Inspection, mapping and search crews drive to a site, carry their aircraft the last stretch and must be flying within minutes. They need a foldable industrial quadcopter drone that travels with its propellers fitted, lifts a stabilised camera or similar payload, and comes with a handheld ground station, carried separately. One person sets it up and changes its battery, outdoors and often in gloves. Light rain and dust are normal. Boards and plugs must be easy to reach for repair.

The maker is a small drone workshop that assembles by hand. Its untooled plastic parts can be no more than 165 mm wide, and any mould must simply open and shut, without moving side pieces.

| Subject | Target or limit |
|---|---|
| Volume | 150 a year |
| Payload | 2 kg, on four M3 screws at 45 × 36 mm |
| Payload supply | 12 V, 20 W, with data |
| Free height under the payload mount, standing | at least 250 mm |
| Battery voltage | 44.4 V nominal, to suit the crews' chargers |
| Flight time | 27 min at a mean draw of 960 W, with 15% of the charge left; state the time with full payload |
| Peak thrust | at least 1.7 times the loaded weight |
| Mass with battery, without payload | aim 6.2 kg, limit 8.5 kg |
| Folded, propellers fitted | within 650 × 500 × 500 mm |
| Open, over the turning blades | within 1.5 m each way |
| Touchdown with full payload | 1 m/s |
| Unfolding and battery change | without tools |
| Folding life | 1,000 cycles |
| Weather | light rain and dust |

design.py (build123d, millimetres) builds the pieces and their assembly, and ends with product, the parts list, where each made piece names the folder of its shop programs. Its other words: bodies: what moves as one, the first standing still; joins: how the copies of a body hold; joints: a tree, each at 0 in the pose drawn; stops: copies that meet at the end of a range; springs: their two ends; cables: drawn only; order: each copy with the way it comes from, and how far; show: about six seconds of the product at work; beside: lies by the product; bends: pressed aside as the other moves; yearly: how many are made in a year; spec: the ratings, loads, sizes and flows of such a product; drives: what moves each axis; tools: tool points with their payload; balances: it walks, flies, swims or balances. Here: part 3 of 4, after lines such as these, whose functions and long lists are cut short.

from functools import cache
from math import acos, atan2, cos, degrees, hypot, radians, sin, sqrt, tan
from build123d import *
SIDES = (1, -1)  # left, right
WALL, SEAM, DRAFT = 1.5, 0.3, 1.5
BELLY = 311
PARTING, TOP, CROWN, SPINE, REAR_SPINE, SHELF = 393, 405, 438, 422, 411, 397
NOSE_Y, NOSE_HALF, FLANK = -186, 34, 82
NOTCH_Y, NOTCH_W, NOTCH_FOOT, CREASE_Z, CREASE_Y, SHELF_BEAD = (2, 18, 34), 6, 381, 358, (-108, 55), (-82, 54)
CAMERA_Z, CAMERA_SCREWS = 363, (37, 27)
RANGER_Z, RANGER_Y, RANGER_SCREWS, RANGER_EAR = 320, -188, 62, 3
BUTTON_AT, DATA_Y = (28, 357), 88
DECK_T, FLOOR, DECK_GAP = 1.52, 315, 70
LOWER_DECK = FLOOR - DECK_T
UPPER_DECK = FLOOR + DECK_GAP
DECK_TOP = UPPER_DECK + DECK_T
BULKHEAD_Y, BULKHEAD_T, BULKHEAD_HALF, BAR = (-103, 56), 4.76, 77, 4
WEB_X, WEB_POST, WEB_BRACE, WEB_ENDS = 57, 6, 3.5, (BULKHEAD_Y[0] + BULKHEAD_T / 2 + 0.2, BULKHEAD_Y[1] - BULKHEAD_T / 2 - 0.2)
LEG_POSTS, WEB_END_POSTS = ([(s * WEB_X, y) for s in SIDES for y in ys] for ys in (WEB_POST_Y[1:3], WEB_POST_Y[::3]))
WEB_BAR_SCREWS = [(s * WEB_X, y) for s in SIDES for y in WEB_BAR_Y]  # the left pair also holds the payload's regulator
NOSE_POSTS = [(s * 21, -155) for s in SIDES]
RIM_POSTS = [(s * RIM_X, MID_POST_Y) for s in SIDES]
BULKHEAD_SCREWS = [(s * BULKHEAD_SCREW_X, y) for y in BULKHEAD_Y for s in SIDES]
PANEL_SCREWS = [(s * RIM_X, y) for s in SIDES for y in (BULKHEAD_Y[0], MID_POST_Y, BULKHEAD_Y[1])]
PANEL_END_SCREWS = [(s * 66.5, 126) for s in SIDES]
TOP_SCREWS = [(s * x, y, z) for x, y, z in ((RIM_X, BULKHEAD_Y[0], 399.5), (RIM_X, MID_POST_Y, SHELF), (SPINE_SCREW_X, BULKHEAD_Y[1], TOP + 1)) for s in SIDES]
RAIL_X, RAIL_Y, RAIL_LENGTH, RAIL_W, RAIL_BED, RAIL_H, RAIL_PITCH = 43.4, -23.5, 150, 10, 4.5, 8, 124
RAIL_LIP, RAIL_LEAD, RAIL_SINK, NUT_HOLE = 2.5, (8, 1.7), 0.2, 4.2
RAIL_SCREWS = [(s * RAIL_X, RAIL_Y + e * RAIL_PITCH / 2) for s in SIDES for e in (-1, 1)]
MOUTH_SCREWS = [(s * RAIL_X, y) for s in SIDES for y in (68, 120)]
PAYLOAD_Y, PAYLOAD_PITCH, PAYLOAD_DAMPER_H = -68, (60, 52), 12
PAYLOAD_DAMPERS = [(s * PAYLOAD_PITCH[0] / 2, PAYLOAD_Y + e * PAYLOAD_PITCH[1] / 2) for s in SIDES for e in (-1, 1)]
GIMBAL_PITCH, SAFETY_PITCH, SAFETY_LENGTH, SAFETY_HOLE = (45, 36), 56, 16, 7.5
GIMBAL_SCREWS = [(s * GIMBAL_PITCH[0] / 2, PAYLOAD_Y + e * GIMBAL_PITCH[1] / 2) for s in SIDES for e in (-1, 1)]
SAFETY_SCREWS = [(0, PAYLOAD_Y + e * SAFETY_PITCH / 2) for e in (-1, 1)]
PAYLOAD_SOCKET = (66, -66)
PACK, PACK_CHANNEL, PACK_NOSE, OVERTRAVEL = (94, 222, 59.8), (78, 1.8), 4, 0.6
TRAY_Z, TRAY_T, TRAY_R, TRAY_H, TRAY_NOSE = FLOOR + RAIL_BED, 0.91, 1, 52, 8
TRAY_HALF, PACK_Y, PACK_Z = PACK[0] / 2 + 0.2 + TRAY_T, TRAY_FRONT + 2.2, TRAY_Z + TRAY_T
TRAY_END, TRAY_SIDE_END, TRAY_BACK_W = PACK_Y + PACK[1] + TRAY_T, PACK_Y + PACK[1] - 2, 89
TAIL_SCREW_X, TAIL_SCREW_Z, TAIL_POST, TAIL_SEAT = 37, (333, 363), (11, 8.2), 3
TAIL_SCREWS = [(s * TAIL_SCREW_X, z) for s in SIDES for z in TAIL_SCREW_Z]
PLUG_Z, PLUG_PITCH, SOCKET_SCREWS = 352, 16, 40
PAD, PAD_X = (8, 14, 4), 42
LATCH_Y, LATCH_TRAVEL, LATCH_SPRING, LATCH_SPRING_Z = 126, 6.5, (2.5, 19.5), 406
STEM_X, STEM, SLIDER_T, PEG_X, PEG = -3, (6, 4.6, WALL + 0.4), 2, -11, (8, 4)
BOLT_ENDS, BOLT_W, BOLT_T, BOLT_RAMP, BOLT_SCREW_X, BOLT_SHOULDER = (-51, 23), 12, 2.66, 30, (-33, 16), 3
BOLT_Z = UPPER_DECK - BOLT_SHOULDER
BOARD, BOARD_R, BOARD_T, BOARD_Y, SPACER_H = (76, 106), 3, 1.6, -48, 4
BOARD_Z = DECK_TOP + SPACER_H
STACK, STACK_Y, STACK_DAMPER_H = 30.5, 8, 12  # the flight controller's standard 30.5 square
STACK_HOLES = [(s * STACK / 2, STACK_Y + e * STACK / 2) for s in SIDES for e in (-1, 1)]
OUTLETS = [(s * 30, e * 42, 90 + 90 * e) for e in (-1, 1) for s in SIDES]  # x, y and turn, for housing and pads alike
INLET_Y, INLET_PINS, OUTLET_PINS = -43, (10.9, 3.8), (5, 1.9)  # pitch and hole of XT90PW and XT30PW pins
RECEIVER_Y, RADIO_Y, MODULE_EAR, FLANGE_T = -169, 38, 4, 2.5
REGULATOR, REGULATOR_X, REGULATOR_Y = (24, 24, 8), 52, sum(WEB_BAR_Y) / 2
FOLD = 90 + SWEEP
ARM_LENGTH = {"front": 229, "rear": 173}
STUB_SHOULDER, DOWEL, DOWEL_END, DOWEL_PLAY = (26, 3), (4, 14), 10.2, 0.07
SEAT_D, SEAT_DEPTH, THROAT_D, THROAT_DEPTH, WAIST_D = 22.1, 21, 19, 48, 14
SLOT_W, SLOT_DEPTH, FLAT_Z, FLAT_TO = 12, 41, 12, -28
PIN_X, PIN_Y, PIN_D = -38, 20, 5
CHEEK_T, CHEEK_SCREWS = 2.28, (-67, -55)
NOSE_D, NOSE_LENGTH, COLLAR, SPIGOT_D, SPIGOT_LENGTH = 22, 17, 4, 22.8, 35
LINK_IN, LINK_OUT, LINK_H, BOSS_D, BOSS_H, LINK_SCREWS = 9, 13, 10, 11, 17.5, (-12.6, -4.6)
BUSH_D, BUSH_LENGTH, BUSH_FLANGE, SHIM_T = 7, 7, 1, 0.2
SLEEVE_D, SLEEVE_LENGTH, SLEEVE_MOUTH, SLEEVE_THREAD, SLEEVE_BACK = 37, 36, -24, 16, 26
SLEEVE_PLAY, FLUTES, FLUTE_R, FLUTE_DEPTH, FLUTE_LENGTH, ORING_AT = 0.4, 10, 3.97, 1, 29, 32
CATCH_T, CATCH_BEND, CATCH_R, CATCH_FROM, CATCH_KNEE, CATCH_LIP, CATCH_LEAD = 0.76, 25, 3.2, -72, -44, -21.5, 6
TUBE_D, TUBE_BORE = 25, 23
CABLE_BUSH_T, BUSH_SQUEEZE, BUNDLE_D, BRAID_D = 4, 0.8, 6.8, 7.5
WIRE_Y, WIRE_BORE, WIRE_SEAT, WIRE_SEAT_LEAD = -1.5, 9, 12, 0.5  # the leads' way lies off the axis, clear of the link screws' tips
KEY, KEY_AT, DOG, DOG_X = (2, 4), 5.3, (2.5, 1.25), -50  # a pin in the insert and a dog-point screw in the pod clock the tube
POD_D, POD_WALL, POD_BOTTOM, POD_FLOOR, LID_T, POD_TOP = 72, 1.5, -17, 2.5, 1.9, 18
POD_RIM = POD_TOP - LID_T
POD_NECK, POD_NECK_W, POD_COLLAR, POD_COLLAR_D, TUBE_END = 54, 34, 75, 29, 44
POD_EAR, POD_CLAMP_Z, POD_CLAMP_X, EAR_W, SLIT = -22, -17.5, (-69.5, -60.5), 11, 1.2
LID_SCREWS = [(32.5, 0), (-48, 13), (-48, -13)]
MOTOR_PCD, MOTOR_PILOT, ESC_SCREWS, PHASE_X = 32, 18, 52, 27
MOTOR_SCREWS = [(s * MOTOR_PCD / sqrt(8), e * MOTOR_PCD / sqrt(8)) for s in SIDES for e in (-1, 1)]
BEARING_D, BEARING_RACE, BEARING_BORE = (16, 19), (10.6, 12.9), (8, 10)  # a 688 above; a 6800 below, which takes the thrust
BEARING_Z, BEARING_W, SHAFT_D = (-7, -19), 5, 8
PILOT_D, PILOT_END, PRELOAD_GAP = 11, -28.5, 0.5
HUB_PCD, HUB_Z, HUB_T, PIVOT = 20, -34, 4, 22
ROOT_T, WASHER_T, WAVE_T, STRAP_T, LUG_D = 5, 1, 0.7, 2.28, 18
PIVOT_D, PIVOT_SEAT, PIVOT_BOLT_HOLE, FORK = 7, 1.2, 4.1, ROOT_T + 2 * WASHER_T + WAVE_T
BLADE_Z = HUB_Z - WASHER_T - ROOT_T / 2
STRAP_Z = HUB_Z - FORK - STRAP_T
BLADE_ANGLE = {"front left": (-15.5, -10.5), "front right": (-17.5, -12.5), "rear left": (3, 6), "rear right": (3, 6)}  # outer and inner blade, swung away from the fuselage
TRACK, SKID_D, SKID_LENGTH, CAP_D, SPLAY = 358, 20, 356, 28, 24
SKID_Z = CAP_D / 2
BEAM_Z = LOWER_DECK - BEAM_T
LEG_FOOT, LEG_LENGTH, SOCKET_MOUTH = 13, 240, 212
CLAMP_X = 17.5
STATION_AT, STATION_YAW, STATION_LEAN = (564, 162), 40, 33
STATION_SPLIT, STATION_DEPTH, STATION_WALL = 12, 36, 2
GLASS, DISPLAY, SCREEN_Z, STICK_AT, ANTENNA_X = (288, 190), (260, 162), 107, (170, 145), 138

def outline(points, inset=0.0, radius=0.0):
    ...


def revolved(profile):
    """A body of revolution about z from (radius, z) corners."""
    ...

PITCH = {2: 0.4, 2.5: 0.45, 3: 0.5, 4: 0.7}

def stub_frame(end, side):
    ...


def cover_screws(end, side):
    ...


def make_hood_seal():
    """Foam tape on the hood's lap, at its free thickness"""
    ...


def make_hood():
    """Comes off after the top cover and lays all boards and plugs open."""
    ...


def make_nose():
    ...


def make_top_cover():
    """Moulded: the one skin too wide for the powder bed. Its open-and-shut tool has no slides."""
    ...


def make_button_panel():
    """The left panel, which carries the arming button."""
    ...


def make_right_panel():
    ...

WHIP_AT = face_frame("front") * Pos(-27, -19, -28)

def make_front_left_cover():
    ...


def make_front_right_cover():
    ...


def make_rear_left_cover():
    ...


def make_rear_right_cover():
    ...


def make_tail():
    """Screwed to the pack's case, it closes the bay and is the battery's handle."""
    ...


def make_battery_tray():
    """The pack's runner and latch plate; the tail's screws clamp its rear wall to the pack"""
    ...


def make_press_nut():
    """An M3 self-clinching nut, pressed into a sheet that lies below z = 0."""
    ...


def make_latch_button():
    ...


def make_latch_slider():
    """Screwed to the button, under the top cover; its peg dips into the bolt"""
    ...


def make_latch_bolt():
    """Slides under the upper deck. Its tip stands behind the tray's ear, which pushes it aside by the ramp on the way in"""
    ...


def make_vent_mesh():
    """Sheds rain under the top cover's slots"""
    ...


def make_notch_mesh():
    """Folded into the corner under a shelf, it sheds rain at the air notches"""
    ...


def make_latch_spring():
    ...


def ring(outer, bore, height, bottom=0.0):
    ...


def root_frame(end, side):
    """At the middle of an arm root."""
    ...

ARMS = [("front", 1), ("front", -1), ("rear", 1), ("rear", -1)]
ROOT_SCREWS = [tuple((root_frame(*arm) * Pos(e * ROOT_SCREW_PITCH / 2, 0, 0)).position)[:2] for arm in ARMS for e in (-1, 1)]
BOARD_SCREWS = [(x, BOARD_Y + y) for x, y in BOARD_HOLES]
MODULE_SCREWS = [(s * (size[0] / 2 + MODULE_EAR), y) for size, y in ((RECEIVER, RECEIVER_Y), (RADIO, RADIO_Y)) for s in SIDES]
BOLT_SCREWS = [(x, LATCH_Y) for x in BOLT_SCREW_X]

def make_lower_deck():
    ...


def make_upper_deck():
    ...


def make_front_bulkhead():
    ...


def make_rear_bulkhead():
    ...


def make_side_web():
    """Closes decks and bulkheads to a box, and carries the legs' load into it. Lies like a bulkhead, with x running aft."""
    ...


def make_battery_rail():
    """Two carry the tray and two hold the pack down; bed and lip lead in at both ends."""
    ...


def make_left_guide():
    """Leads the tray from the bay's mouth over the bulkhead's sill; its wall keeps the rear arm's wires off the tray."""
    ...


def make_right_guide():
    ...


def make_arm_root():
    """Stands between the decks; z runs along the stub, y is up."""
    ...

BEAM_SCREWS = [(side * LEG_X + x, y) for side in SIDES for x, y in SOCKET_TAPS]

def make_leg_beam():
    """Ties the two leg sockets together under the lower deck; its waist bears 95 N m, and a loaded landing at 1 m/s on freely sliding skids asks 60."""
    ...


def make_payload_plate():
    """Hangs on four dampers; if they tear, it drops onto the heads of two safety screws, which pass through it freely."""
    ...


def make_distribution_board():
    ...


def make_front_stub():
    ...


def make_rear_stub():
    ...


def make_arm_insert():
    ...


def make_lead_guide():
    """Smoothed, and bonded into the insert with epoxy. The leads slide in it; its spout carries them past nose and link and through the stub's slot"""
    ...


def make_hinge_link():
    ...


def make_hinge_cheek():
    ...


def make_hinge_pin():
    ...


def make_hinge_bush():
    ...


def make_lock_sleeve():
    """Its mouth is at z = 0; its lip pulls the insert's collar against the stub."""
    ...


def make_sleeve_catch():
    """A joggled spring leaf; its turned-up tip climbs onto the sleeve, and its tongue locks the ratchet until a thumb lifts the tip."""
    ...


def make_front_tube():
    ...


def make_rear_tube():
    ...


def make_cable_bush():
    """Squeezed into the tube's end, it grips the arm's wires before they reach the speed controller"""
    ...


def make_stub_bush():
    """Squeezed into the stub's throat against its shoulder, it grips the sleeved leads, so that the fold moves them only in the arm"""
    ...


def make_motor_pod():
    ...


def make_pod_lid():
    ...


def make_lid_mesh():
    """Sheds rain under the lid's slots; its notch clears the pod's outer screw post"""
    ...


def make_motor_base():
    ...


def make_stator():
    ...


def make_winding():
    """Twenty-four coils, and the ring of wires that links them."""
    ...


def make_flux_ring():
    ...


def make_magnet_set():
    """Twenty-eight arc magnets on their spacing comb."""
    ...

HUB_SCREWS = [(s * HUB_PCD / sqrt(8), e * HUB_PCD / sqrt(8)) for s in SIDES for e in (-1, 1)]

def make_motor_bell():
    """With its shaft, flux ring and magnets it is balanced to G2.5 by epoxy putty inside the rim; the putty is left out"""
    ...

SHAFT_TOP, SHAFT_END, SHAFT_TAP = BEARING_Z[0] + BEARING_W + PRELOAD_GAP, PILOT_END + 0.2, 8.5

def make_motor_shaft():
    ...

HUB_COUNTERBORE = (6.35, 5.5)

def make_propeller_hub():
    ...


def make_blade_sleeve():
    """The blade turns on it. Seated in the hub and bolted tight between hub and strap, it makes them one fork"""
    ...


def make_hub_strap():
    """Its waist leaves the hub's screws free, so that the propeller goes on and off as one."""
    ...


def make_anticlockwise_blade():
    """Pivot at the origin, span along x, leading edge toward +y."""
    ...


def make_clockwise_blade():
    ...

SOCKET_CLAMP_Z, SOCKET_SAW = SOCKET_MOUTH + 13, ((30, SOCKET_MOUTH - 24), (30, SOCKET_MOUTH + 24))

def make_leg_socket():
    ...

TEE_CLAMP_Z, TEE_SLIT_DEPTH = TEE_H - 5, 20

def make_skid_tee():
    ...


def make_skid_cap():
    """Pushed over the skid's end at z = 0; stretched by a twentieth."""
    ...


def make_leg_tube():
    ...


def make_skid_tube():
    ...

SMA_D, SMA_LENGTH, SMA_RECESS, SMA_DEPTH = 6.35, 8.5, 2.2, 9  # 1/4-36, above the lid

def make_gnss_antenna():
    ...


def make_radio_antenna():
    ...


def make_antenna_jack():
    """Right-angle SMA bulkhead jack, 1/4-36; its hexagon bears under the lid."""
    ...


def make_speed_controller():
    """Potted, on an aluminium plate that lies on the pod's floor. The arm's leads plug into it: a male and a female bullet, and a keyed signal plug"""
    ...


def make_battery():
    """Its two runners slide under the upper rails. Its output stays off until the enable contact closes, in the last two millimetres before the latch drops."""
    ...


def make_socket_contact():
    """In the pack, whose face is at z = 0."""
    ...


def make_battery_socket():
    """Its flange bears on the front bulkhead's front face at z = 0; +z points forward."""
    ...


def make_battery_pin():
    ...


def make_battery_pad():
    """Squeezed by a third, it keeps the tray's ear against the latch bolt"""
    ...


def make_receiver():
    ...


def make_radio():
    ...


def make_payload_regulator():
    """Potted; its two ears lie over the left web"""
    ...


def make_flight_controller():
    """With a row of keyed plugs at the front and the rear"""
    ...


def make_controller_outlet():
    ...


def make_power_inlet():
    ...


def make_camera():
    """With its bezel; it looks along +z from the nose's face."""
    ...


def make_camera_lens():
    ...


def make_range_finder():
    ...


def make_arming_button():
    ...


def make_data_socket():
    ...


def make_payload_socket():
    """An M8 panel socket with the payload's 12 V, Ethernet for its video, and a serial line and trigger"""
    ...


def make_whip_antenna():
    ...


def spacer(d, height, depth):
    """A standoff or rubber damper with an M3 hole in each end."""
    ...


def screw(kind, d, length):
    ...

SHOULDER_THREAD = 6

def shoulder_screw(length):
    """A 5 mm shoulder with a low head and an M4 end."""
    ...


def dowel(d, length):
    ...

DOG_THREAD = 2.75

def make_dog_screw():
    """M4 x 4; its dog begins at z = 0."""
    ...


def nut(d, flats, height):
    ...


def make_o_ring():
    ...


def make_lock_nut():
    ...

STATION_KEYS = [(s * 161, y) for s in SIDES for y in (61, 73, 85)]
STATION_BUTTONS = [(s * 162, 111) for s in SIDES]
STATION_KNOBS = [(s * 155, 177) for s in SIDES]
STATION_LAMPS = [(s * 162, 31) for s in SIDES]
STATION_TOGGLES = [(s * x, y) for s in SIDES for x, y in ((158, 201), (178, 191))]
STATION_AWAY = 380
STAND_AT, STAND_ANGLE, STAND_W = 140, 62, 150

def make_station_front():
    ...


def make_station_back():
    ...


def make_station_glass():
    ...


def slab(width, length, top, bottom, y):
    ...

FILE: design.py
def make_station_stick():
    """A Hall-effect gimbal in its ribbed boot."""
    boot = [(18.5, 1), (17, 3), (15.5, 1.5), (14, 4.5), (12.5, 3), (11, 6), (9.5, 4.5), (7, 8), (3, 9)]
    return revolved([(0, -14), (16, -14), (16, -STATION_WALL), (18.5, -STATION_WALL), *boot, (3, 14), (5.5, 15), (5.5, 20), (0, 20)])


def make_station_key():
    with BuildPart() as part:
        with BuildSketch():
            RectangleRounded(14, 8, 3)
        extrude(amount=1.8, taper=10)
    return part.part


def knob(d, height):
    return revolved([(0, 0), (d / 2, 0), (d / 2, height - 1), (d / 2 - 1, height), (0, height)])


def make_station_toggle():
    return revolved([(0, 0), (7, 0), (7, 1.5), (4, 2), (4, 5), (2, 5), (3, 15), (0, 15.5)])


def make_station_grip():
    """A rubber pad beside the keys."""
    with BuildPart() as part:
        extrude(outline([(-7.5, -31), (7.5, -43), (7.5, 43), (-7.5, 31)], radius=2), 1.5, taper=20)
    return part.part


def make_station_antenna():
    """Stands on its nut at z = 0."""
    with BuildPart() as part:
        add(revolved([(0, 0), (7.5, 0), (8, 15), (9.5, 17), (9.5, 28), (0, 28)]))
        with Locations((0, 0, 23)), GridLocations(1, 18, 1, 2):  # the knuckle
            Box(6, 5, 8, mode=Mode.SUBTRACT)
        loft([outline([(-w, -t), (w, -t), (w, t), (-w, t)], radius=3).moved(Pos(0, 0, z)) for z, w, t in ((28, 9.5, 7), (175, 8.5, 5), (204, 6, 4))], ruled=True)
    return part.part


STATION_REST = STATION_SPLIT * sin(radians(STATION_LEAN))
STATION_PLACE = Pos(*STATION_AT, STATION_REST) * Rot(0, 0, STATION_YAW) * Rot(90 - STATION_LEAN, 0, 0)


def make_station_stand():
    """Folded out from the back, with its foot flat on the floor"""
    with BuildPart() as part:
        with BuildSketch(Plane(Pos(0, STAND_AT, -STATION_DEPTH + 4) * Rot(STAND_ANGLE, 0, 0))):
            with Locations((0, -70)):
                Rectangle(STAND_W, 140)
            with Locations((0, -50)):
                RectangleRounded(STAND_W - 30, 70, 8, mode=Mode.SUBTRACT)
        extrude(amount=-4)
        split(bisect_by=Plane.XY.offset(-STATION_DEPTH), keep=Keep.BOTTOM)
        split(bisect_by=Plane(STATION_PLACE.inverse()), keep=Keep.TOP)
    return part.part


# ======== Where things stand
ALONG = Plane((0, 0, 0), x_dir=(0, 1, 0), z_dir=(1, 0, 0)).location  # lays a round piece along an arm

OVER = Rot(180, 0, 0)
FORWARD = Plane.XZ.location  # +z toward the nose


class Arm:
    """The frames of one arm. hand is +1 where it folds anticlockwise, seen from above."""

    def __init__(self, end, side):
        self.end, self.side = end, side
        self.name = f"{end} {'left' if side > 0 else 'right'}"
        self.hand = side if end == "front" else -side
        self.spin = -self.hand  # diagonal rotors turn the same way
        self.stub = stub_frame(end, side)
        self.flip = Rot(0 if self.hand > 0 else 180, 0, 0)
        self.pin = self.stub * Pos(PIN_X, self.hand * PIN_Y, 0)
        self.arm = self.pin * Rot(0, 0, self.hand * FOLD) * Pos(-PIN_X, -self.hand * PIN_Y, 0)
        self.sleeve = self.arm * self.flip * ALONG * Pos(0, 0, SLEEVE_MOUTH)
        self.pod = self.arm * Pos(ARM_LENGTH[end], 0, 0)
        self.motor = self.pod * Pos(0, 0, POD_BOTTOM)
        self.pivots = [self.motor * Pos(0, e * -self.hand * PIVOT, 0) for e in (1, -1)]
        self.blades = [p * Pos(0, 0, BLADE_Z) * Rot(0, 0, 180 + self.hand * a) for p, a in zip(self.pivots, BLADE_ANGLE[self.name])]


arms = [Arm(*arm) for arm in ARMS]
legs = [Rot(0, 0, turn) * Pos(TRACK / 2, 0, SKID_Z) * Rot(0, -SPLAY, 0) for turn in (0, 180)]
LATCH = Pos(0, LATCH_Y, REAR_SPINE)
CAMERA = Pos(0, NOSE_Y, CAMERA_Z) * FORWARD
RANGER = Pos(0, RANGER_Y, RANGER_Z) * FORWARD
SOCKET = Pos(0, BULKHEAD_Y[0] - BULKHEAD_T / 2, PLUG_Z) * FORWARD
BUTTON = Pos(FLANK, *BUTTON_AT) * Rot(0, 90, 0)
BOARD_TOP = BOARD_Z + BOARD_T
CONTROLLER_Z = BOARD_TOP + STACK_DAMPER_H
PAYLOAD_Z = LOWER_DECK - PAYLOAD_DAMPER_H - DECK_T
CHEEK_TOP = FLAT_Z + CHEEK_T
NUT_ROWS = [  # sheet, places, the face that they bear on, and whether from below
    ("Lower deck-1", RAIL_SCREWS + MOUTH_SCREWS, LOWER_DECK, True), ("Lower deck-1", PANEL_END_SCREWS, FLOOR, False),
    ("Upper deck-1", BOARD_SCREWS + MODULE_SCREWS, UPPER_DECK, True), ("Upper deck-1", RAIL_SCREWS, DECK_TOP, False), ("Payload plate-1", GIMBAL_SCREWS, PAYLOAD_Z + DECK_T, False)]
PRESS_NUTS = [(sheet, below, Pos(x, y, z) * Rot(180 * below, 0, 0)) for sheet, places, z, below in NUT_ROWS for x, y in places]
RAILS = [Pos(s * RAIL_X, RAIL_Y, z) * Rot(0, 0, 90 - 90 * s) * turn for z, turn in ((FLOOR, Location()), (UPPER_DECK, OVER)) for s in SIDES]
RAIL_SCREW_PLACES = [Pos(x, y, TRAY_Z - RAIL_SINK) for x, y in RAIL_SCREWS + MOUTH_SCREWS] + [Pos(x, y, UPPER_DECK - RAIL_BED + RAIL_SINK) * OVER for x, y in RAIL_SCREWS]
DISC_Z, SAFETY_Z = BOSS_H / 2 + BUSH_FLANGE, LOWER_DECK - 0.8

if __name__ == "__main__":
    m3x6, m3x8, m3x10, m3x16, m3x20, m3x25 = (screw("button", 3, n) for n in (6, 8, 10, 16, 20, 25))
    m4x8, m4x10, m4x20 = (screw("button", 4, n) for n in (8, 10, 20))
    clamp_screw, tapping = screw("cap", 3, 10), screw("tapping", 2.2, 6.5)
    sunk_m3x8, sunk_m3x12, sunk_m25x6, m25x5 = screw("countersunk", 3, 8), screw("countersunk", 3, 12), screw("countersunk", 2.5, 6), screw("button", 2.5, 5)
    root, front_stub, rear_stub, rail = make_arm_root(), make_front_stub(), make_rear_stub(), make_battery_rail()
    cheek, pin, bush, link, insert = make_hinge_cheek(), make_hinge_pin(), make_hinge_bush(), make_hinge_link(), make_arm_insert()
    sleeve, catch, o_ring, lock_nut, discs = make_lock_sleeve(), make_sleeve_catch(), make_o_ring(), make_lock_nut(), ring(10, 5.2, FLAT_Z - SHIM_T - DISC_Z)
    web, shim, root_dowel, tube_key, dog_screw, safety_screw = make_side_web(), ring(10, 5, SHIM_T), dowel(*DOWEL), dowel(*KEY), make_dog_screw(), shoulder_screw(SAFETY_LENGTH)
    m4_washer, m4_nut, bolt_screw, cable_bush = ring(9, 4.3, 0.8), nut(4, 7, 3.2), shoulder_screw(BOLT_SHOULDER), make_cable_bush()
    lead_guide, stub_bush, lid_mesh, notch_mesh = make_lead_guide(), make_stub_bush(), make_lid_mesh(), make_notch_mesh()
    front_tube, rear_tube, pod, lid, esc = make_front_tube(), make_rear_tube(), make_motor_pod(), make_pod_lid(), make_speed_controller()
    jack, jack_nut, gnss_antenna, radio_antenna = make_antenna_jack(), nut(SMA_D, 8, 1.7), make_gnss_antenna(), make_radio_antenna()
    base, stator, winding, flux_ring, magnets = make_motor_base(), make_stator(), make_winding(), make_flux_ring(), make_magnet_set()
    bell, shaft, retainer, preload = make_motor_bell(), make_motor_shaft(), ring(12, 4.3, 1), ring(10.5, 8.2, PRELOAD_GAP)
    upper_outer, lower_outer = (ring(d, race + 0.4, BEARING_W) for d, race in zip(BEARING_D, BEARING_RACE))
    upper_inner, lower_inner = (ring(race, bore, BEARING_W) for race, bore in zip(BEARING_RACE, BEARING_BORE))
    hub, strap, blade_sleeve, washer = make_propeller_hub(), make_hub_strap(), make_blade_sleeve(), ring(14, PIVOT_D + 0.2, WASHER_T)
    anticlockwise, clockwise, wave = make_anticlockwise_blade(), make_clockwise_blade(), ring(12, PIVOT_D + 0.3, WAVE_T)
    socket, leg_tube, tee, skid, cap = make_leg_socket(), make_leg_tube(), make_skid_tee(), make_skid_tube(), make_skid_cap()
    post, stack_damper, payload_damper = spacer(6, DECK_GAP, 12), spacer(7, STACK_DAMPER_H, 5), spacer(10, PAYLOAD_DAMPER_H, 5)
    board_spacer, press_nut, pad, outlet = ring(6, 3.2, SPACER_H), make_press_nut(), make_battery_pad(), make_controller_outlet()
    stick, key, toggle, grip, station_antenna = make_station_stick(), make_station_key(), make_station_toggle(), make_station_grip(), make_station_antenna()
    big_button, small_knob, lamp_button, dial, antenna_nut, light = knob(17, 3), knob(12, 7), knob(11, 2), knob(8, 6), knob(15, 10), knob(2.6, 1.2)
    battery_pin, contact, upright = make_battery_pin(), make_socket_contact(), Rot(-90, 0, 0)
    assembly = Compound(children=[
        Pos(0, 0, LOWER_DECK) * make_lower_deck(),  # Lower deck-1
        Pos(0, 0, UPPER_DECK) * make_upper_deck(),  # Upper deck-1
        Pos(0, BULKHEAD_Y[0], FLOOR) * FORWARD * make_front_bulkhead(),  # Front bulkhead-1
        Pos(0, BULKHEAD_Y[1], FLOOR) * FORWARD * make_rear_bulkhead(),  # Rear bulkhead-1
        *[Pos(s * WEB_X, 0, FLOOR) * ALONG * web for s in SIDES],  # Side web
        *[Pos(x, y, FLOOR) * post for x, y in NOSE_POSTS + RIM_POSTS],  # Deck post
        *[place * rail for place in RAILS],  # Battery rail
        Location() * make_left_guide(),  # Left guide-1
        Location() * make_right_guide(),  # Right guide-1
        *[place * sunk_m3x8 for place in RAIL_SCREW_PLACES],  # Rail screw
        *[place * press_nut for _, _, place in PRESS_NUTS],  # Press nut
        *[Pos(x, y, LOWER_DECK) * OVER * m3x8 for x, y in BULKHEAD_SCREWS + WEB_END_POSTS],  # Lower deck screw
        *[Pos(x, y, DECK_TOP) * m3x8 for x, y in BULKHEAD_SCREWS + LEG_POSTS + WEB_END_POSTS + NOSE_POSTS + WEB_BAR_SCREWS[2:]],  # Upper deck screw
        *[root_frame(*arm) * ALONG * root for arm in ARMS],  # Arm root
        *[Pos(x, y, LOWER_DECK) * OVER * m4x10 for x, y in ROOT_SCREWS],  # Lower root screw
        *[Pos(x, y, DECK_TOP) * m4x10 for x, y in ROOT_SCREWS],  # Upper root screw
        *[root_frame(*arm) * Pos(0, 0, DOWEL_END) * root_dowel for arm in ARMS],  # Root dowel
        Pos(0, 0, BEAM_Z) * make_leg_beam(),  # Leg beam-1
        *[Pos(x, y, BEAM_Z) * OVER * m3x16 for x, y in LEG_POSTS],  # Beam screw
        *[Pos(x, y, LOWER_DECK) * sunk_m3x12 for x, y in BEAM_SCREWS],  # Leg socket screw
        *[leg * socket for leg in legs],  # Leg socket
        *[leg * Pos(0, 0, LEG_FOOT) * leg_tube for leg in legs],  # Leg tube
        *[leg * tee for leg in legs],  # Skid tee
        *[leg * FORWARD * skid for leg in legs],  # Skid tube
        *[leg * Rot(e * 90, 0, 0) * Pos(0, 0, SKID_LENGTH / 2) * cap for leg in legs for e in (1, -1)],  # Skid cap
        *[leg * Pos(x, -EAR_W / 2, z) * FORWARD * clamp_screw for leg in legs for x, z in ((CLAMP_X, SOCKET_CLAMP_Z), (CLAMP_X, TEE_CLAMP_Z), (-CLAMP_X, TEE_CLAMP_Z))],  # Leg clamp screw
        Pos(0, PAYLOAD_Y, PAYLOAD_Z) * make_payload_plate(),  # Payload plate-1
        *[Pos(x, y, PAYLOAD_Z + DECK_T) * payload_damper for x, y in PAYLOAD_DAMPERS],  # Payload damper
        *[place * m3x6 for place in [Pos(x, y, FLOOR) for x, y in PAYLOAD_DAMPERS] + [Pos(x, y, PAYLOAD_Z) * OVER for x, y in PAYLOAD_DAMPERS]],  # Payload screw
        *[Pos(x, y, SAFETY_Z - SAFETY_LENGTH) * OVER * safety_screw for x, y in SAFETY_SCREWS],  # Safety screw
        *[Pos(x, y, SAFETY_Z) * m4_washer for x, y in SAFETY_SCREWS],  # Safety washer
        *[Pos(x, y, FLOOR) * m4_nut for x, y in SAFETY_SCREWS],  # Safety nut
        Pos(REGULATOR_X, REGULATOR_Y, DECK_TOP) * make_payload_regulator(),  # Payload regulator-1
        *[Pos(x, y, DECK_TOP + FLANGE_T) * m3x8 for x, y in WEB_BAR_SCREWS[:2]],  # Regulator screw
        Pos(*PAYLOAD_SOCKET, LOWER_DECK) * make_payload_socket(),  # Payload socket-1
        Pos(*PAYLOAD_SOCKET, FLOOR) * nut(8, 10, 2.5),  # Payload socket nut-1
        Location() * make_nose(),  # Nose-1
        Location() * make_hood(),  # Hood-1
        Location() * make_hood_seal(),  # Hood seal-1
        Location() * make_top_cover(),  # Top cover-1
        Pos(0, 0, SPINE - WALL) * make_vent_mesh(),  # Vent mesh-1
        *[Pos(0, NOTCH_Y[1], 0) * Rot(0, 0, 90 - 90 * s) * notch_mesh for s in SIDES],  # Notch mesh
        Location() * make_button_panel(),  # Left panel-1
        Location() * make_right_panel(),  # Right panel-1
        Location() * make_front_left_cover(),  # Front left cover-1
        Location() * make_front_right_cover(),  # Front right cover-1
        Location() * make_rear_left_cover(),  # Rear left cover-1
        Location() * make_rear_right_cover(),  # Rear right cover-1
        *[place * tapping for arm in ARMS for place in cover_screws(*arm)],  # Root cover screw
        *[Pos(x, y, BELLY) * OVER * m3x10 for x, y in NOSE_POSTS + PANEL_SCREWS],  # Shell screw
        *[Pos(x, y, BELLY) * OVER * m3x6 for x, y in PANEL_END_SCREWS],  # Panel end screw
        *[Pos(*at) * m3x20 for at in TOP_SCREWS[:4]],  # Rim screw
        *[Pos(*at) * m3x25 for at in TOP_SCREWS[4:]],  # Spine screw
        Location() * make_battery_tray(),  # Battery tray-1
        Location() * make_tail(),  # Tail-1
        *[Pos(x, TRAY_END + TAIL_SEAT, z) * upright * m4x10 for x, z in TAIL_SCREWS],  # Tail screw
        Pos(0, PACK_Y, PACK_Z) * make_battery(),  # Battery-1
        *[Pos(s * PLUG_PITCH / 2, PACK_Y, PLUG_Z) * FORWARD * contact for s in SIDES],  # Socket contact
        SOCKET * make_battery_socket(),  # Battery socket-1
        *[SOCKET * Pos(s * PLUG_PITCH / 2, 0, 0) * battery_pin for s in SIDES],  # Battery pin
        *[SOCKET * Pos(s * PAD_X, 0, -BULKHEAD_T) * pad for s in SIDES],  # Battery pad
        *[SOCKET * Pos(s * SOCKET_SCREWS / 2, 0, 2.5) * m3x8 for s in SIDES],  # Battery socket screw
        LATCH * make_latch_button(),  # Latch button-1
        LATCH * make_latch_slider(),  # Latch slider-1
        LATCH * Pos(STEM_X, 0, -STEM[2] - SLIDER_T) * OVER * tapping,  # Latch screw-1
        Pos(0, LATCH_Y, BOLT_Z) * make_latch_bolt(),  # Latch bolt-1
        *[Pos(x, y, BOLT_Z) * OVER * bolt_screw for x, y in BOLT_SCREWS],  # Guide screw
        *[Pos(x, y, DECK_TOP) * m4_nut for x, y in BOLT_SCREWS],  # Guide nut
        Pos(LATCH_SPRING[0], LATCH_Y, LATCH_SPRING_Z) * ALONG * make_latch_spring(),  # Latch spring-1
        Pos(0, BOARD_Y, BOARD_Z) * make_distribution_board(),  # Distribution board-1
        *[Pos(x, y, DECK_TOP) * board_spacer for x, y in BOARD_SCREWS],  # Board spacer
        *[Pos(x, y, BOARD_TOP) * m3x10 for x, y in BOARD_SCREWS],  # Board screw
        *[Pos(x, BOARD_Y + y, BOARD_TOP) * Rot(0, 0, turn) * outlet for x, y, turn in OUTLETS],  # Controller outlet
        Pos(0, BOARD_Y + INLET_Y, BOARD_TOP) * make_power_inlet(),  # Power inlet-1
        *[Pos(x, BOARD_Y + y, BOARD_TOP) * stack_damper for x, y in STACK_HOLES],  # Stack damper
        *[place * m3x6 for place in [Pos(x, BOARD_Y + y, BOARD_Z) * OVER for x, y in STACK_HOLES] + [Pos(x, BOARD_Y + y, CONTROLLER_Z + 2) for x, y in STACK_HOLES]],  # Stack screw
        Pos(0, BOARD_Y + STACK_Y, CONTROLLER_Z) * make_flight_controller(),  # Flight controller-1
        Pos(0, RECEIVER_Y, DECK_TOP) * make_receiver(),  # Satellite receiver-1
        Pos(0, RADIO_Y, DECK_TOP) * make_radio(),  # Radio-1
        *[Pos(x, y, DECK_TOP + FLANGE_T) * m3x6 for x, y in MODULE_SCREWS],  # Module screw
        CAMERA * make_camera(),  # Camera-1
        CAMERA * make_camera_lens(),  # Camera lens-1
        *[CAMERA * Pos(s * CAMERA_SCREWS[0] / 2, e * CAMERA_SCREWS[1] / 2, 2) * tapping for s in SIDES for e in SIDES],  # Camera screw
        RANGER * make_range_finder(),  # Range finder-1
        *[RANGER * Pos(s * RANGER_SCREWS / 2, 0, RANGER_EAR + 2) * tapping for s in SIDES],  # Range finder screw
        BUTTON * make_arming_button(),  # Arming button-1
        BUTTON * Pos(0, 0, -WALL - 3) * nut(16, 19, 3),  # Button nut-1
        Pos(0, DATA_Y, REAR_SPINE) * make_data_socket(),  # Data socket-1
        Pos(0, DATA_Y, REAR_SPINE - WALL - 2.5) * nut(12, 15, 2.5),  # Data socket nut-1
        WHIP_AT * make_whip_antenna(),  # Whip antenna-1
        *[a.stub * a.flip * ALONG * front_stub for a in arms[:2]],  # Front stub
        *[a.stub * a.flip * ALONG * rear_stub for a in arms[2:]],  # Rear stub
        *[a.stub * Pos(0, 0, z) * a.flip * Pos(0, 0, -CHEEK_T / 2) * cheek for a in arms for z in (CHEEK_TOP - CHEEK_T / 2, CHEEK_T / 2 - CHEEK_TOP)],  # Hinge cheek
        *[a.stub * Pos(0, 0, CHEEK_TOP) * catch for a in arms],  # Sleeve catch
        *[a.stub * Pos(x, 0, CHEEK_TOP + CATCH_T) * m3x8 for a in arms for x in CHEEK_SCREWS],  # Upper cheek screw
        *[a.stub * OVER * Pos(x, 0, CHEEK_TOP) * m3x6 for a in arms for x in CHEEK_SCREWS],  # Lower cheek screw
        *[a.pin * Pos(0, 0, CHEEK_TOP) * pin for a in arms],  # Hinge pin
        *[a.pin * OVER * Pos(0, 0, CHEEK_TOP) * m4_washer for a in arms],  # Pin washer
        *[a.pin * OVER * Pos(0, 0, CHEEK_TOP + 0.8) * lock_nut for a in arms],  # Pin nut
        *[a.pin * turn * Pos(0, 0, DISC_Z) * discs for a in arms for turn in (Location(), OVER)],  # Disc spring
        *[a.pin * turn * Pos(0, 0, FLAT_Z - SHIM_T) * shim for a in arms for turn in (Location(), OVER)],  # Hinge shim
        *[a.pin * turn * Pos(0, 0, BOSS_H / 2) * bush for a in arms for turn in (Location(), OVER)],  # Hinge bush
        *[a.arm * a.flip * link for a in arms],  # Hinge link
        *[a.arm * a.flip * Pos(x, LINK_OUT, 0) * upright * sunk_m3x8 for a in arms for x in LINK_SCREWS],  # Link screw
        *[a.arm * a.flip * ALONG * insert for a in arms],  # Arm insert
        *[a.arm * a.flip * Pos(0, WIRE_Y, 0) * ALONG * lead_guide for a in arms],  # Lead guide
        *[a.stub * a.flip * ALONG * Pos(0, 0, -THROAT_DEPTH) * stub_bush for a in arms],  # Stub bush
        *[a.sleeve * sleeve for a in arms],  # Lock sleeve
        *[a.sleeve * Pos(0, 0, ORING_AT) * o_ring for a in arms],  # Sleeve ring
        *[a.arm * a.flip * ALONG * Pos(0, 0, COLLAR) * front_tube for a in arms[:2]],  # Front tube
        *[a.arm * a.flip * ALONG * Pos(0, 0, COLLAR) * rear_tube for a in arms[2:]],  # Rear tube
        *[a.arm * a.flip * Pos(KEY_AT, TUBE_D / 2 - 0.1 - KEY[1], 0) * upright * tube_key for a in arms],  # Tube key
        *[a.pod * Pos(DOG_X, 0, TUBE_D / 2) * dog_screw for a in arms],  # Pod set screw
        *[a.pod * ALONG * Pos(0, 0, -TUBE_END - CABLE_BUSH_T) * cable_bush for a in arms],  # Cable bush
        *[a.pod * pod for a in arms],  # Motor pod
        *[a.pod * Pos(x, EAR_W / 2, POD_CLAMP_Z) * upright * clamp_screw for a in arms for x in POD_CLAMP_X],  # Pod clamp screw
        *[a.pod * Pos(0, 0, POD_RIM) * lid for a in arms],  # Pod lid
        *[a.pod * Pos(0, 0, POD_RIM) * lid_mesh for a in arms],  # Lid mesh
        *[a.pod * Pos(x, y, POD_TOP) * sunk_m25x6 for a in arms for x, y in LID_SCREWS],  # Lid screw
        *[a.pod * Pos(0, 0, POD_RIM) * jack for a in arms],  # Antenna jack
        *[a.pod * Pos(0, 0, POD_TOP) * jack_nut for a in arms],  # Jack nut
        *[a.pod * Pos(0, 0, POD_TOP) * gnss_antenna for a in arms[:2]],  # Satellite antenna
        *[a.pod * Pos(0, 0, POD_TOP) * radio_antenna for a in arms[2:]],  # Radio antenna
        *[a.motor * Pos(0, 0, POD_FLOOR) * esc for a in arms],  # Speed controller
        *[a.motor * Pos(0, e * ESC_SCREWS / 2, POD_FLOOR + FLANGE_T) * m25x5 for a in arms for e in (1, -1)],  # Controller screw
        *[a.motor * Pos(x, y, POD_FLOOR) * m3x8 for a in arms for x, y in MOTOR_SCREWS],  # Motor screw
        *[a.motor * base for a in arms],  # Motor base
        *[a.motor * stator for a in arms],  # Stator
        *[a.motor * winding for a in arms],  # Winding
        *[a.motor * Pos(0, 0, BEARING_Z[0]) * upper_outer for a in arms],  # Upper bearing outer ring
        *[a.motor * Pos(0, 0, BEARING_Z[0]) * upper_inner for a in arms],  # Upper bearing inner ring
        *[a.motor * Pos(0, 0, BEARING_Z[1]) * lower_outer for a in arms],  # Lower bearing outer ring
        *[a.motor * Pos(0, 0, BEARING_Z[1]) * lower_inner for a in arms],  # Lower bearing inner ring
        *[a.motor * shaft for a in arms],  # Motor shaft
        *[a.motor * Pos(0, 0, SHAFT_TOP - PRELOAD_GAP) * preload for a in arms],  # Bearing spring
        *[a.motor * Pos(0, 0, SHAFT_TOP) * retainer for a in arms],  # Shaft washer
        *[a.motor * Pos(0, 0, SHAFT_TOP + 1) * m4x8 for a in arms],  # Shaft screw
        *[a.motor * bell for a in arms],  # Motor bell
        *[a.motor * Pos(0, 0, PILOT_END) * OVER * m4_washer for a in arms],  # Bell washer
        *[a.motor * Pos(0, 0, PILOT_END - 0.8) * OVER * m4x8 for a in arms],  # Bell screw
        *[a.motor * flux_ring for a in arms],  # Flux ring
        *[a.motor * magnets for a in arms],  # Magnet set
        *[a.motor * hub for a in arms],  # Propeller hub
        *[a.motor * Pos(x, y, HUB_Z + HUB_COUNTERBORE[1]) * OVER * m3x8 for a in arms for x, y in HUB_SCREWS],  # Hub screw
        *[a.motor * Pos(0, 0, STRAP_Z) * strap for a in arms],  # Hub strap
        *[p * Pos(0, 0, HUB_Z - FORK) * blade_sleeve for a in arms for p in a.pivots],  # Blade sleeve
        *[p * Pos(0, 0, z) * washer for a in arms for p in a.pivots for z in (HUB_Z - WASHER_T, HUB_Z - FORK + WAVE_T)],  # Blade washer
        *[p * Pos(0, 0, HUB_Z - FORK) * wave for a in arms for p in a.pivots],  # Wave washer
        *[p * Pos(0, 0, HUB_Z + HUB_T) * m4x20 for a in arms for p in a.pivots],  # Blade screw
        *[p * Pos(0, 0, STRAP_Z) * OVER * lock_nut for a in arms for p in a.pivots],  # Blade nut
        *[place * anticlockwise for a in arms if a.spin > 0 for place in a.blades],  # Anticlockwise blade
        *[place * clockwise for a in arms if a.spin < 0 for place in a.blades],  # Clockwise blade
        STATION_PLACE * make_station_front(),  # Station front-1
        STATION_PLACE * make_station_back(),  # Station back-1
        STATION_PLACE * make_station_glass(),  # Station glass-1
        STATION_PLACE * slab(*DISPLAY, 0.2, -6, SCREEN_Z),  # Station display-1
        STATION_PLACE * slab(200, 70, -6, -14, 150),  # Station main board-1
        STATION_PLACE * slab(70, 50, -20, STATION_WALL - STATION_DEPTH, 180),  # Station radio-1
        STATION_PLACE * slab(220, 70, -14, STATION_WALL - STATION_DEPTH, 68),  # Station battery-1
        STATION_PLACE * make_station_stand(),  # Station stand-1
        *[STATION_PLACE * Pos(s * STICK_AT[0], STICK_AT[1], 0) * stick for s in SIDES],  # Station stick
        *[STATION_PLACE * Pos(x, y, 0) * key for x, y in STATION_KEYS],  # Station key
        *[STATION_PLACE * Pos(x, y, 0) * big_button for x, y in STATION_BUTTONS],  # Station button
        *[STATION_PLACE * Pos(x, y, 0) * small_knob for x, y in STATION_KNOBS],  # Station knob
        *[STATION_PLACE * Pos(x, y, 0) * lamp_button for x, y in STATION_LAMPS],  # Station power button
        *[STATION_PLACE * Pos(x, y, 0) * toggle for x, y in STATION_TOGGLES],  # Station toggle
        *[STATION_PLACE * Pos(s * 182, 79, 0) * Rot(0, 0, 90 - 90 * s) * grip for s in SIDES],  # Station grip
        *[STATION_PLACE * Pos(s * 172.75, 207.75, -8) * Rot(0, 0, -s * degrees(atan2(21, 27))) * upright * dial for s in SIDES],  # Station dial
        *[STATION_PLACE * Pos(x, 203.5, 0) * light for x in (-10, -4, 0, 4, 8)],  # Station light
        *[STATION_PLACE * Pos(s * ANTENNA_X, 217, -STATION_SPLIT - 8) * upright * antenna_nut for s in SIDES],  # Station antenna nut

        *[STATION_PLACE * Pos(s * ANTENNA_X, 227, -STATION_SPLIT - 8) * upright * station_antenna for s in SIDES],  # Station antenna
    ])


# ======== The product
SKIN, ANODISED, CARBON, STEEL = "#2b2c2e paint", "black anodised", "#232325 plastic", "blackened steel"


def made(name, material, finish, **more):
    return {name: {"folder": name.lower().replace(" ", "_"), "material": material, "finish": finish, **more}}


def bought(name, what, finish=None, grams=None, **more):
    return {name: {"bought": what, **({"finish": finish} if finish else {}), **({"grams": grams} if grams else {}), **more}}


def thread(d, start, end, male=False, pitch=None):
    return {"male": male, "d": d, "pitch": pitch or PITCH[d], "from": list(start), "to": list(end)}


def both_ends(height, depth):
    return [thread(3, (0, 0, 0), (0, 0, depth)), thread(3, (0, 0, height), (0, 0, height - depth))]


def shoulder(name, length, grams):
    return bought(name, f"shoulder screw 5 x {length}, M4, low head", STEEL, grams, material="alloy steel", threads=[thread(4, (0, 0, -length), (0, 0, -length - SHOULDER_THREAD), True)])


def spring_washer(name, what, grams):
    return bought(name, what, "stainless steel", grams, material="stainless spring steel 301")


SMA = 25.4 / 36
ANTENNA_THREADS = [thread(SMA_D, (0, 0, SMA_RECESS), (0, 0, SMA_DEPTH), False, SMA)]
# 533 Wh of semi-solid pouch cells, at 270 Wh/kg and 560 Wh/l, take 1.97 kg and 0.95 of the case's 1.2 litres
BATTERY_UNIT = "hard-cased semi-solid lithium battery 12S 44.4 V 12 Ah, 85 A peak, with 90 A fuse, protection board, thermistor and sunk female contacts"
SOCKET_UNIT = "anti-spark blind-mate plug, two shrouded floating pins and three signal pins, 60 V 100 A"
STATOR_UNIT = "wound brushless motor stator 62 x 8, 24 slots, 140 rpm/V, 60 V 20 A"
STATION_UNIT = "handheld ground station with 12 inch screen, Hall sticks, radio link and lithium battery"
STATION_PARTS = {  # finish, grams, copies
    "front": (SKIN, 150, 1), "back": (SKIN, 330, 1), "glass": ("#161617 plastic", 40, 1), "display": ("#050505 plastic", 420, 1), "main board": ("green plastic", 230, 1),
    "radio": ("aluminium", 110, 1), "battery": ("blue plastic", 620, 1), "stand": (SKIN, 60, 1), "stick": (CARBON, 30, 2), "key": ("#3a3a3c plastic", 1, 6),
    "button": (CARBON, 2, 2), "knob": (CARBON, 3, 2), "power button": ("stainless steel", 1.2, 2), "toggle": ("stainless steel", 5, 4), "grip": ("#38383a rubber", 5, 2),
    "dial": (CARBON, 2, 2), "light": ("white plastic", None, 5), "antenna nut": ("stainless steel", 8, 2), "antenna": (CARBON, 25, 2)}
SCREWS = {  # every thread in metal that has no lock nut takes medium thread-locker, but the rim and spine screws a dry nylon patch: the liquid cracks the PC-ABS top cover
    "ISO7380 M3x6": ["Lower cheek screw", "Panel end screw", "Payload screw", "Stack screw", "Module screw"],
    "ISO7380 M3x8": ["Lower deck screw", "Upper deck screw", "Battery socket screw", "Upper cheek screw", "Motor screw", "Hub screw", "Regulator screw"],
    "ISO7380 M3x10": ["Shell screw", "Board screw"], "ISO7380 M3x16": ["Beam screw"], "ISO7380 M3x20": ["Rim screw"], "ISO7380 M3x25": ["Spine screw"],
    "ISO7380 M4x8": ["Shaft screw", "Bell screw"], "ISO7380 M4x10": ["Lower root screw", "Upper root screw", "Tail screw"], "ISO7380 M4x20": ["Blade screw"], "ISO7380 M2.5x5": ["Controller screw"],
    "ISO4762 M3x10": ["Leg clamp screw", "Pod clamp screw"], "ISO10642 M3x8": ["Link screw", "Rail screw"], "ISO10642 M3x12": ["Leg socket screw"], "ISO10642 M2.5x6": ["Lid screw"],
    "TAPPING 2.2x6.5": ["Root cover screw", "Latch screw", "Camera screw", "Range finder screw"]}
PIECES = {}
for name in ("Nose", "Hood", "Left panel", "Right panel", "Front left cover", "Front right cover", "Rear left cover", "Rear right cover", "Tail"):
    PIECES |= made(name, "PA12", SKIN)
for name in ("Latch button", "Latch slider", "Battery rail", "Left guide", "Right guide", "Lead guide"):
    PIECES |= made(name, "PA12", "black plastic")
for name in ("Lower deck", "Upper deck", "Payload plate", "Front bulkhead", "Rear bulkhead", "Side web", "Arm root", "Leg socket", "Skid tee", "Lock sleeve", "Motor pod", "Pod lid"):
    PIECES |= made(name, "aluminium 6061-T6", ANODISED)
for name in ("Leg beam", "Front stub", "Rear stub", "Arm insert", "Hinge link", "Hinge cheek", "Motor bell", "Propeller hub", "Hub strap", "Latch bolt"):
    PIECES |= made(name, "aluminium 7075-T6", ANODISED)
for standard, names in SCREWS.items():
    for name in names:
        PIECES |= bought(name, standard, STEEL)
for name, (finish, grams, _) in STATION_PARTS.items():
    PIECES |= bought(f"Station {name}", STATION_UNIT, finish, grams)
for piece in (
    made("Top cover", "PC-ABS", SKIN), made("Battery tray", "aluminium 5052-H32", ANODISED), bought("Press nut", "CLINCH M3"),
    bought("Hood seal", "self-adhesive closed-cell foam tape 3 x 1", "black foam", 0.1, material="foam"),
    bought("Battery pad", "self-adhesive microcellular foam pad 8 x 14 x 4", "black foam", 0.1, material="foam"),
    shoulder("Safety screw", SAFETY_LENGTH, 4), bought("Safety washer", "ISO7089 M4"), bought("Safety nut", "ISO4032 M4"),
    bought("Root dowel", "ISO2338 4x14"), bought("Tube key", "ISO2338 2x4"),
    bought("Pod set screw", "dog-point set screw ISO 4028 M4 x 4", STEEL, 0.2, material="alloy steel", threads=[thread(4, (0, 0, 0), (0, 0, DOG_THREAD), True)]),
    shoulder("Guide screw", BOLT_SHOULDER, 2), bought("Guide nut", "ISO4032 M4"), bought("Vent mesh", "self-adhesive water-repellent vent mesh", "black plastic", 0.4, material="PET"),
    bought("Lid mesh", "self-adhesive water-repellent vent mesh, ring 62 x 36", "black plastic", 0.3, material="PET"),
    bought("Notch mesh", "self-adhesive water-repellent vent mesh, strip 8.5 x 44", "black plastic", 0.1, material="PET"),
    made("Motor base", "aluminium 6061-T6", "aluminium"), made("Flux ring", "mild steel S235", "black paint"), made("Motor shaft", "stainless steel 420", "stainless steel"),
    made("Hinge pin", "stainless steel 303", "stainless steel"), made("Hinge bush", "phosphor bronze", "bronze"), made("Blade sleeve", "stainless steel 303", "stainless steel"),
    made("Sleeve catch", "stainless spring steel 301", "stainless steel", flexible=True), made("Latch spring", "stainless steel 304", "stainless steel"),
    made("Skid cap", "rubber EPDM", "black rubber"), made("Cable bush", "rubber EPDM", "black rubber"), made("Stub bush", "rubber EPDM", "black rubber"), made("Distribution board", "FR4", "green plastic"),
    bought("Front tube", "carbon fibre tube 25 x 23 x 181, notched and drilled", CARBON, 21, material="carbon fibre"), bought("Rear tube", "carbon fibre tube 25 x 23 x 125, notched and drilled", CARBON, 15, material="carbon fibre"),
    bought("Leg tube", "carbon fibre tube 25 x 23 x 240", CARBON, 28, material="carbon fibre"), bought("Skid tube", "carbon fibre tube 20 x 18 x 356", CARBON, 33, material="carbon fibre"),
    bought("Anticlockwise blade", "carbon folding propeller blade 23 x 8 inch, anticlockwise", "#3b3b3d plastic", 24, material="carbon fibre"),
    bought("Clockwise blade", "carbon folding propeller blade 23 x 8 inch, clockwise", "#3b3b3d plastic", 24, material="carbon fibre"),
    bought("Deck post", "aluminium standoff M3 x 70, tapped both ends", ANODISED, 4.5, material="aluminium", threads=both_ends(DECK_GAP, 12)),
    bought("Payload damper", "rubber bobbin damper 10 x 12, M3 both ends", "black rubber", 3, threads=both_ends(PAYLOAD_DAMPER_H, 5)),
    bought("Stack damper", "rubber bobbin damper 7 x 12, M3 both ends", "black rubber", 1.5, threads=both_ends(STACK_DAMPER_H, 5)),
    bought("Board spacer", "nylon spacer 6 x 3.2 x 4", "white plastic", 0.1, material="PA6"),
    bought("Pin washer", "ISO7089 M4"), bought("Pin nut", "ISO10511 M4"), bought("Sleeve ring", "ORING 25x1.5", material="rubber NBR"),
    spring_washer("Disc spring", "four nested disc springs DIN 2093 A10, 10 x 5.2, 2.25 free, 1300 N at 2.05", 0.9),
    bought("Hinge shim", "hardened shim washer DIN 988 5 x 10 x 0.2", "steel", 0.1, material="spring steel"),
    spring_washer("Wave washer", "light wave spring washer 7.3 x 12, 1.5 free, 30 N at 0.7", 0.1),
    spring_washer("Bearing spring", "light wave spring washer 8.2 x 10.5, 1.2 free, 20 N at 0.5", 0.05),
    # both bearings are ordered with rubber seals, 2RS, in the same 5 mm width
    bought("Upper bearing outer ring", "BEARING 688"), bought("Upper bearing inner ring", "BEARING 688"),
    bought("Lower bearing outer ring", "BEARING 6800"), bought("Lower bearing inner ring", "BEARING 6800"), bought("Bell washer", "ISO7089 M4"),
    bought("Shaft washer", "large washer DIN 9021 M4, 12 x 4.3 x 1", "stainless steel", 0.8, material="stainless steel 304"),
    bought("Blade washer", "nylon washer 7.2 x 14 x 1", "white plastic", 0.13, material="PA6"), bought("Blade nut", "ISO10511 M4"),
    bought("Stator", STATOR_UNIT, "steel", 62), bought("Winding", STATOR_UNIT, "copper", 36),
    bought("Magnet set", "motor rotor magnet set, 28 arc magnets N45SH on a comb", "nickel", 22.5),
    bought("Speed controller", "potted brushless speed controller 12S 60 V 50 A", ANODISED, 28),
    bought("Antenna jack", "SMA right-angle bulkhead jack", "brass", 4, threads=[thread(SMA_D, (0, 0, 0), (0, 0, LID_T + SMA_LENGTH), True, SMA)]),
    bought("Jack nut", "SMA panel nut 1/4-36", "brass", 0.4, threads=[thread(SMA_D, (0, 0, 0), (0, 0, 1.7), False, SMA)]),
    bought("Satellite antenna", "GNSS helical antenna 24 x 60, SMA", "black plastic", 18, threads=ANTENNA_THREADS),
    bought("Radio antenna", "2.4 GHz stub antenna 18 x 65, SMA", "black plastic", 14, threads=ANTENNA_THREADS),
    bought("Battery", BATTERY_UNIT, "dark grey plastic", 2292, threads=[thread(4, (x, PACK[1], z - PACK_Z), (x, PACK[1] - 8, z - PACK_Z)) for x, z in TAIL_SCREWS]),
    bought("Socket contact", BATTERY_UNIT, "brass", 3), bought("Battery socket", SOCKET_UNIT, "yellow plastic", 8), bought("Battery pin", SOCKET_UNIT, "brass", 5),
    bought("Payload regulator", "potted step-down regulator, 60 V in, 12 V 2 A out, current-limited", "black plastic", 9),
    bought("Power inlet", "keyed board connector 60 V 90 A, XT90 size, mated", "yellow plastic", 10), bought("Controller outlet", "keyed board connector 60 V 30 A, XT30 size, mated", "yellow plastic", 2),
    bought("Flight controller", "flight controller with gyroscope, accelerometer, compass and barometer, two 5 V inputs, 2 W", "dark grey plastic", 22),
    bought("Satellite receiver", "dual-antenna GNSS receiver 5 V 1 W", "aluminium", 22),
    bought("Radio", "control, telemetry and video radio with 4G modem 12 V 6 W", ANODISED, 55),
    bought("Camera", "pilot's camera with bezel 12 V 2 W", "black plastic", 28), bought("Camera lens", "pilot's camera with bezel 12 V 2 W", "#9aa0a6 plastic", 2),
    bought("Range finder", "lidar range finder 5 V 0.4 W", "black plastic", 8), bought("Whip antenna", "4G whip antenna 4 x 49", "black plastic", 2),
    bought("Arming button", "sealed push button M16, 24 V 1 A", ANODISED, 8, threads=[thread(16, (0, 0, 0), (0, 0, -12), True, 1)]),
    bought("Button nut", "panel nut M16 x 1", "brass", 3, threads=[thread(16, (0, 0, 0), (0, 0, 3), False, 1)]),
    bought("Data socket", "round data socket M12, 4 pins", "stainless steel", 9, threads=[thread(12, (0, 0, 0), (0, 0, -10), True, 1)]),
    bought("Data socket nut", "panel nut M12 x 1", "brass", 2, threads=[thread(12, (0, 0, 0), (0, 0, 2.5), False, 1)]),
    bought("Payload socket", "round push-pull panel socket M8, 9 poles, 30 V 2 A", "brass", 5, threads=[thread(8, (0, 0, 0), (0, 0, 10), True, 1)]),
    bought("Payload socket nut", "panel nut M8 x 1", "brass", 1, threads=[thread(8, (0, 0, 0), (0, 0, 2.5), False, 1)]),
):
    PIECES |= piece


def copies(name, count, block=0):
    """The names of one block of a piece's copies."""
    return [f"{name}-{block * count + i + 1}" for i in range(count)]


def xyz(place, x=0.0, y=0.0, z=0.0):
    return [round(v, 3) for v in (place * Pos(x, y, z)).position]


def way(place, x=0.0, y=0.0, z=0.0):
    return [round(v, 5) for v in (place * Pos(x, y, z)).position - place.position]


def put(names, direction=None, travel=30):
    names = [names] if isinstance(names, str) else names
    return {"put": names, **({"from": list(direction), "travel": travel} if direction else {})}


ABOVE, BELOW, AHEAD, ASTERN = (0, 0, 1), (0, 0, -1), (0, -1, 0), (0, 1, 0)
STATION_COPIES = [copy for name, (_, _, count) in STATION_PARTS.items() for copy in copies(f"Station {name}", count)]
NUTS = {f"Press nut-{k + 1}": (sheet, below) for k, (sheet, below, _) in enumerate(PRESS_NUTS)}
NUT_STEPS = {sheet: [put(row, BELOW if below else ABOVE) for below in (True, False) if (row := [copy for copy in NUTS if NUTS[copy] == (sheet, below)])] for sheet, _ in NUTS.values()}
BATTERY_COPIES = ["Battery-1", *copies("Socket contact", 2)]
BLADE_RANGE = {"front": ((0, 238), (0, 232)), "rear": ((0, 218), (0, 250))}  # each blade swings until it meets the other, or the strap
BODIES = {"frame": ["Lower deck-1"], "battery": ["Battery tray-1", *BATTERY_COPIES, "Tail-1", *copies("Tail screw", 4)],
          "latch": ["Latch button-1", "Latch slider-1", "Latch screw-1", "Latch bolt-1"], "station": STATION_COPIES}
JOINTS = [
    {"name": "latch", "type": "slide", "on": "frame", "moves": "latch", "at": xyz(LATCH), "axis": [1, 0, 0], "range": [0, LATCH_TRAVEL]},
    {"name": "battery", "type": "slide", "on": "frame", "moves": "battery", "at": [0, 0, TRAY_Z], "axis": [0, 1, 0], "range": [-OVERTRAVEL, 260], "comes_out": True,
     "after": {"latch": LATCH_TRAVEL}, "holds_by": ["Latch bolt-1", "Battery tray-1"]},
    {"name": "station", "type": "slide", "on": "frame", "moves": "station", "at": [*STATION_AT, 0], "axis": [1, 0, 0], "range": [0, STATION_AWAY], "loose": True}]
STOPS = [{"joint": "latch", "at": at, "between": ["Latch button-1", "Top cover-1"]} for at in (0, LATCH_TRAVEL)]
STOPS.append({"joint": "battery", "at": -OVERTRAVEL, "between": ["Battery tray-1", "Front bulkhead-1"]})
JOINS = [["Hood seal-1", "Hood-1", "glue"], *[[copy, "Front bulkhead-1", "glue"] for copy in copies("Battery pad", 2)],
         ["Whip antenna-1", "Front left cover-1", "glue"], ["Vent mesh-1", "Top cover-1", "glue"],
         *[[copy, "Top cover-1", "glue"] for copy in copies("Notch mesh", 2)],
         # only the board's half of each pair is soldered; the other half is on the wires and pulls off
         *[[copy, "Distribution board-1", "solder"] for copy in ("Power inlet-1", *copies("Controller outlet", 4))],
         *[[copy, sheet, "press"] for copy, (sheet, _) in NUTS.items()]]
BENDS = [[copy, "Battery-1"] for copy in copies("Battery pad", 2)]
DRIVES, ROOT_STEPS, COVER_STEPS, ARM_STEPS, PROPELLER_STEPS = [], [], [], [], []
OPEN = {f"{a.name} fold": FOLD for a in arms}
SPREAD = {}
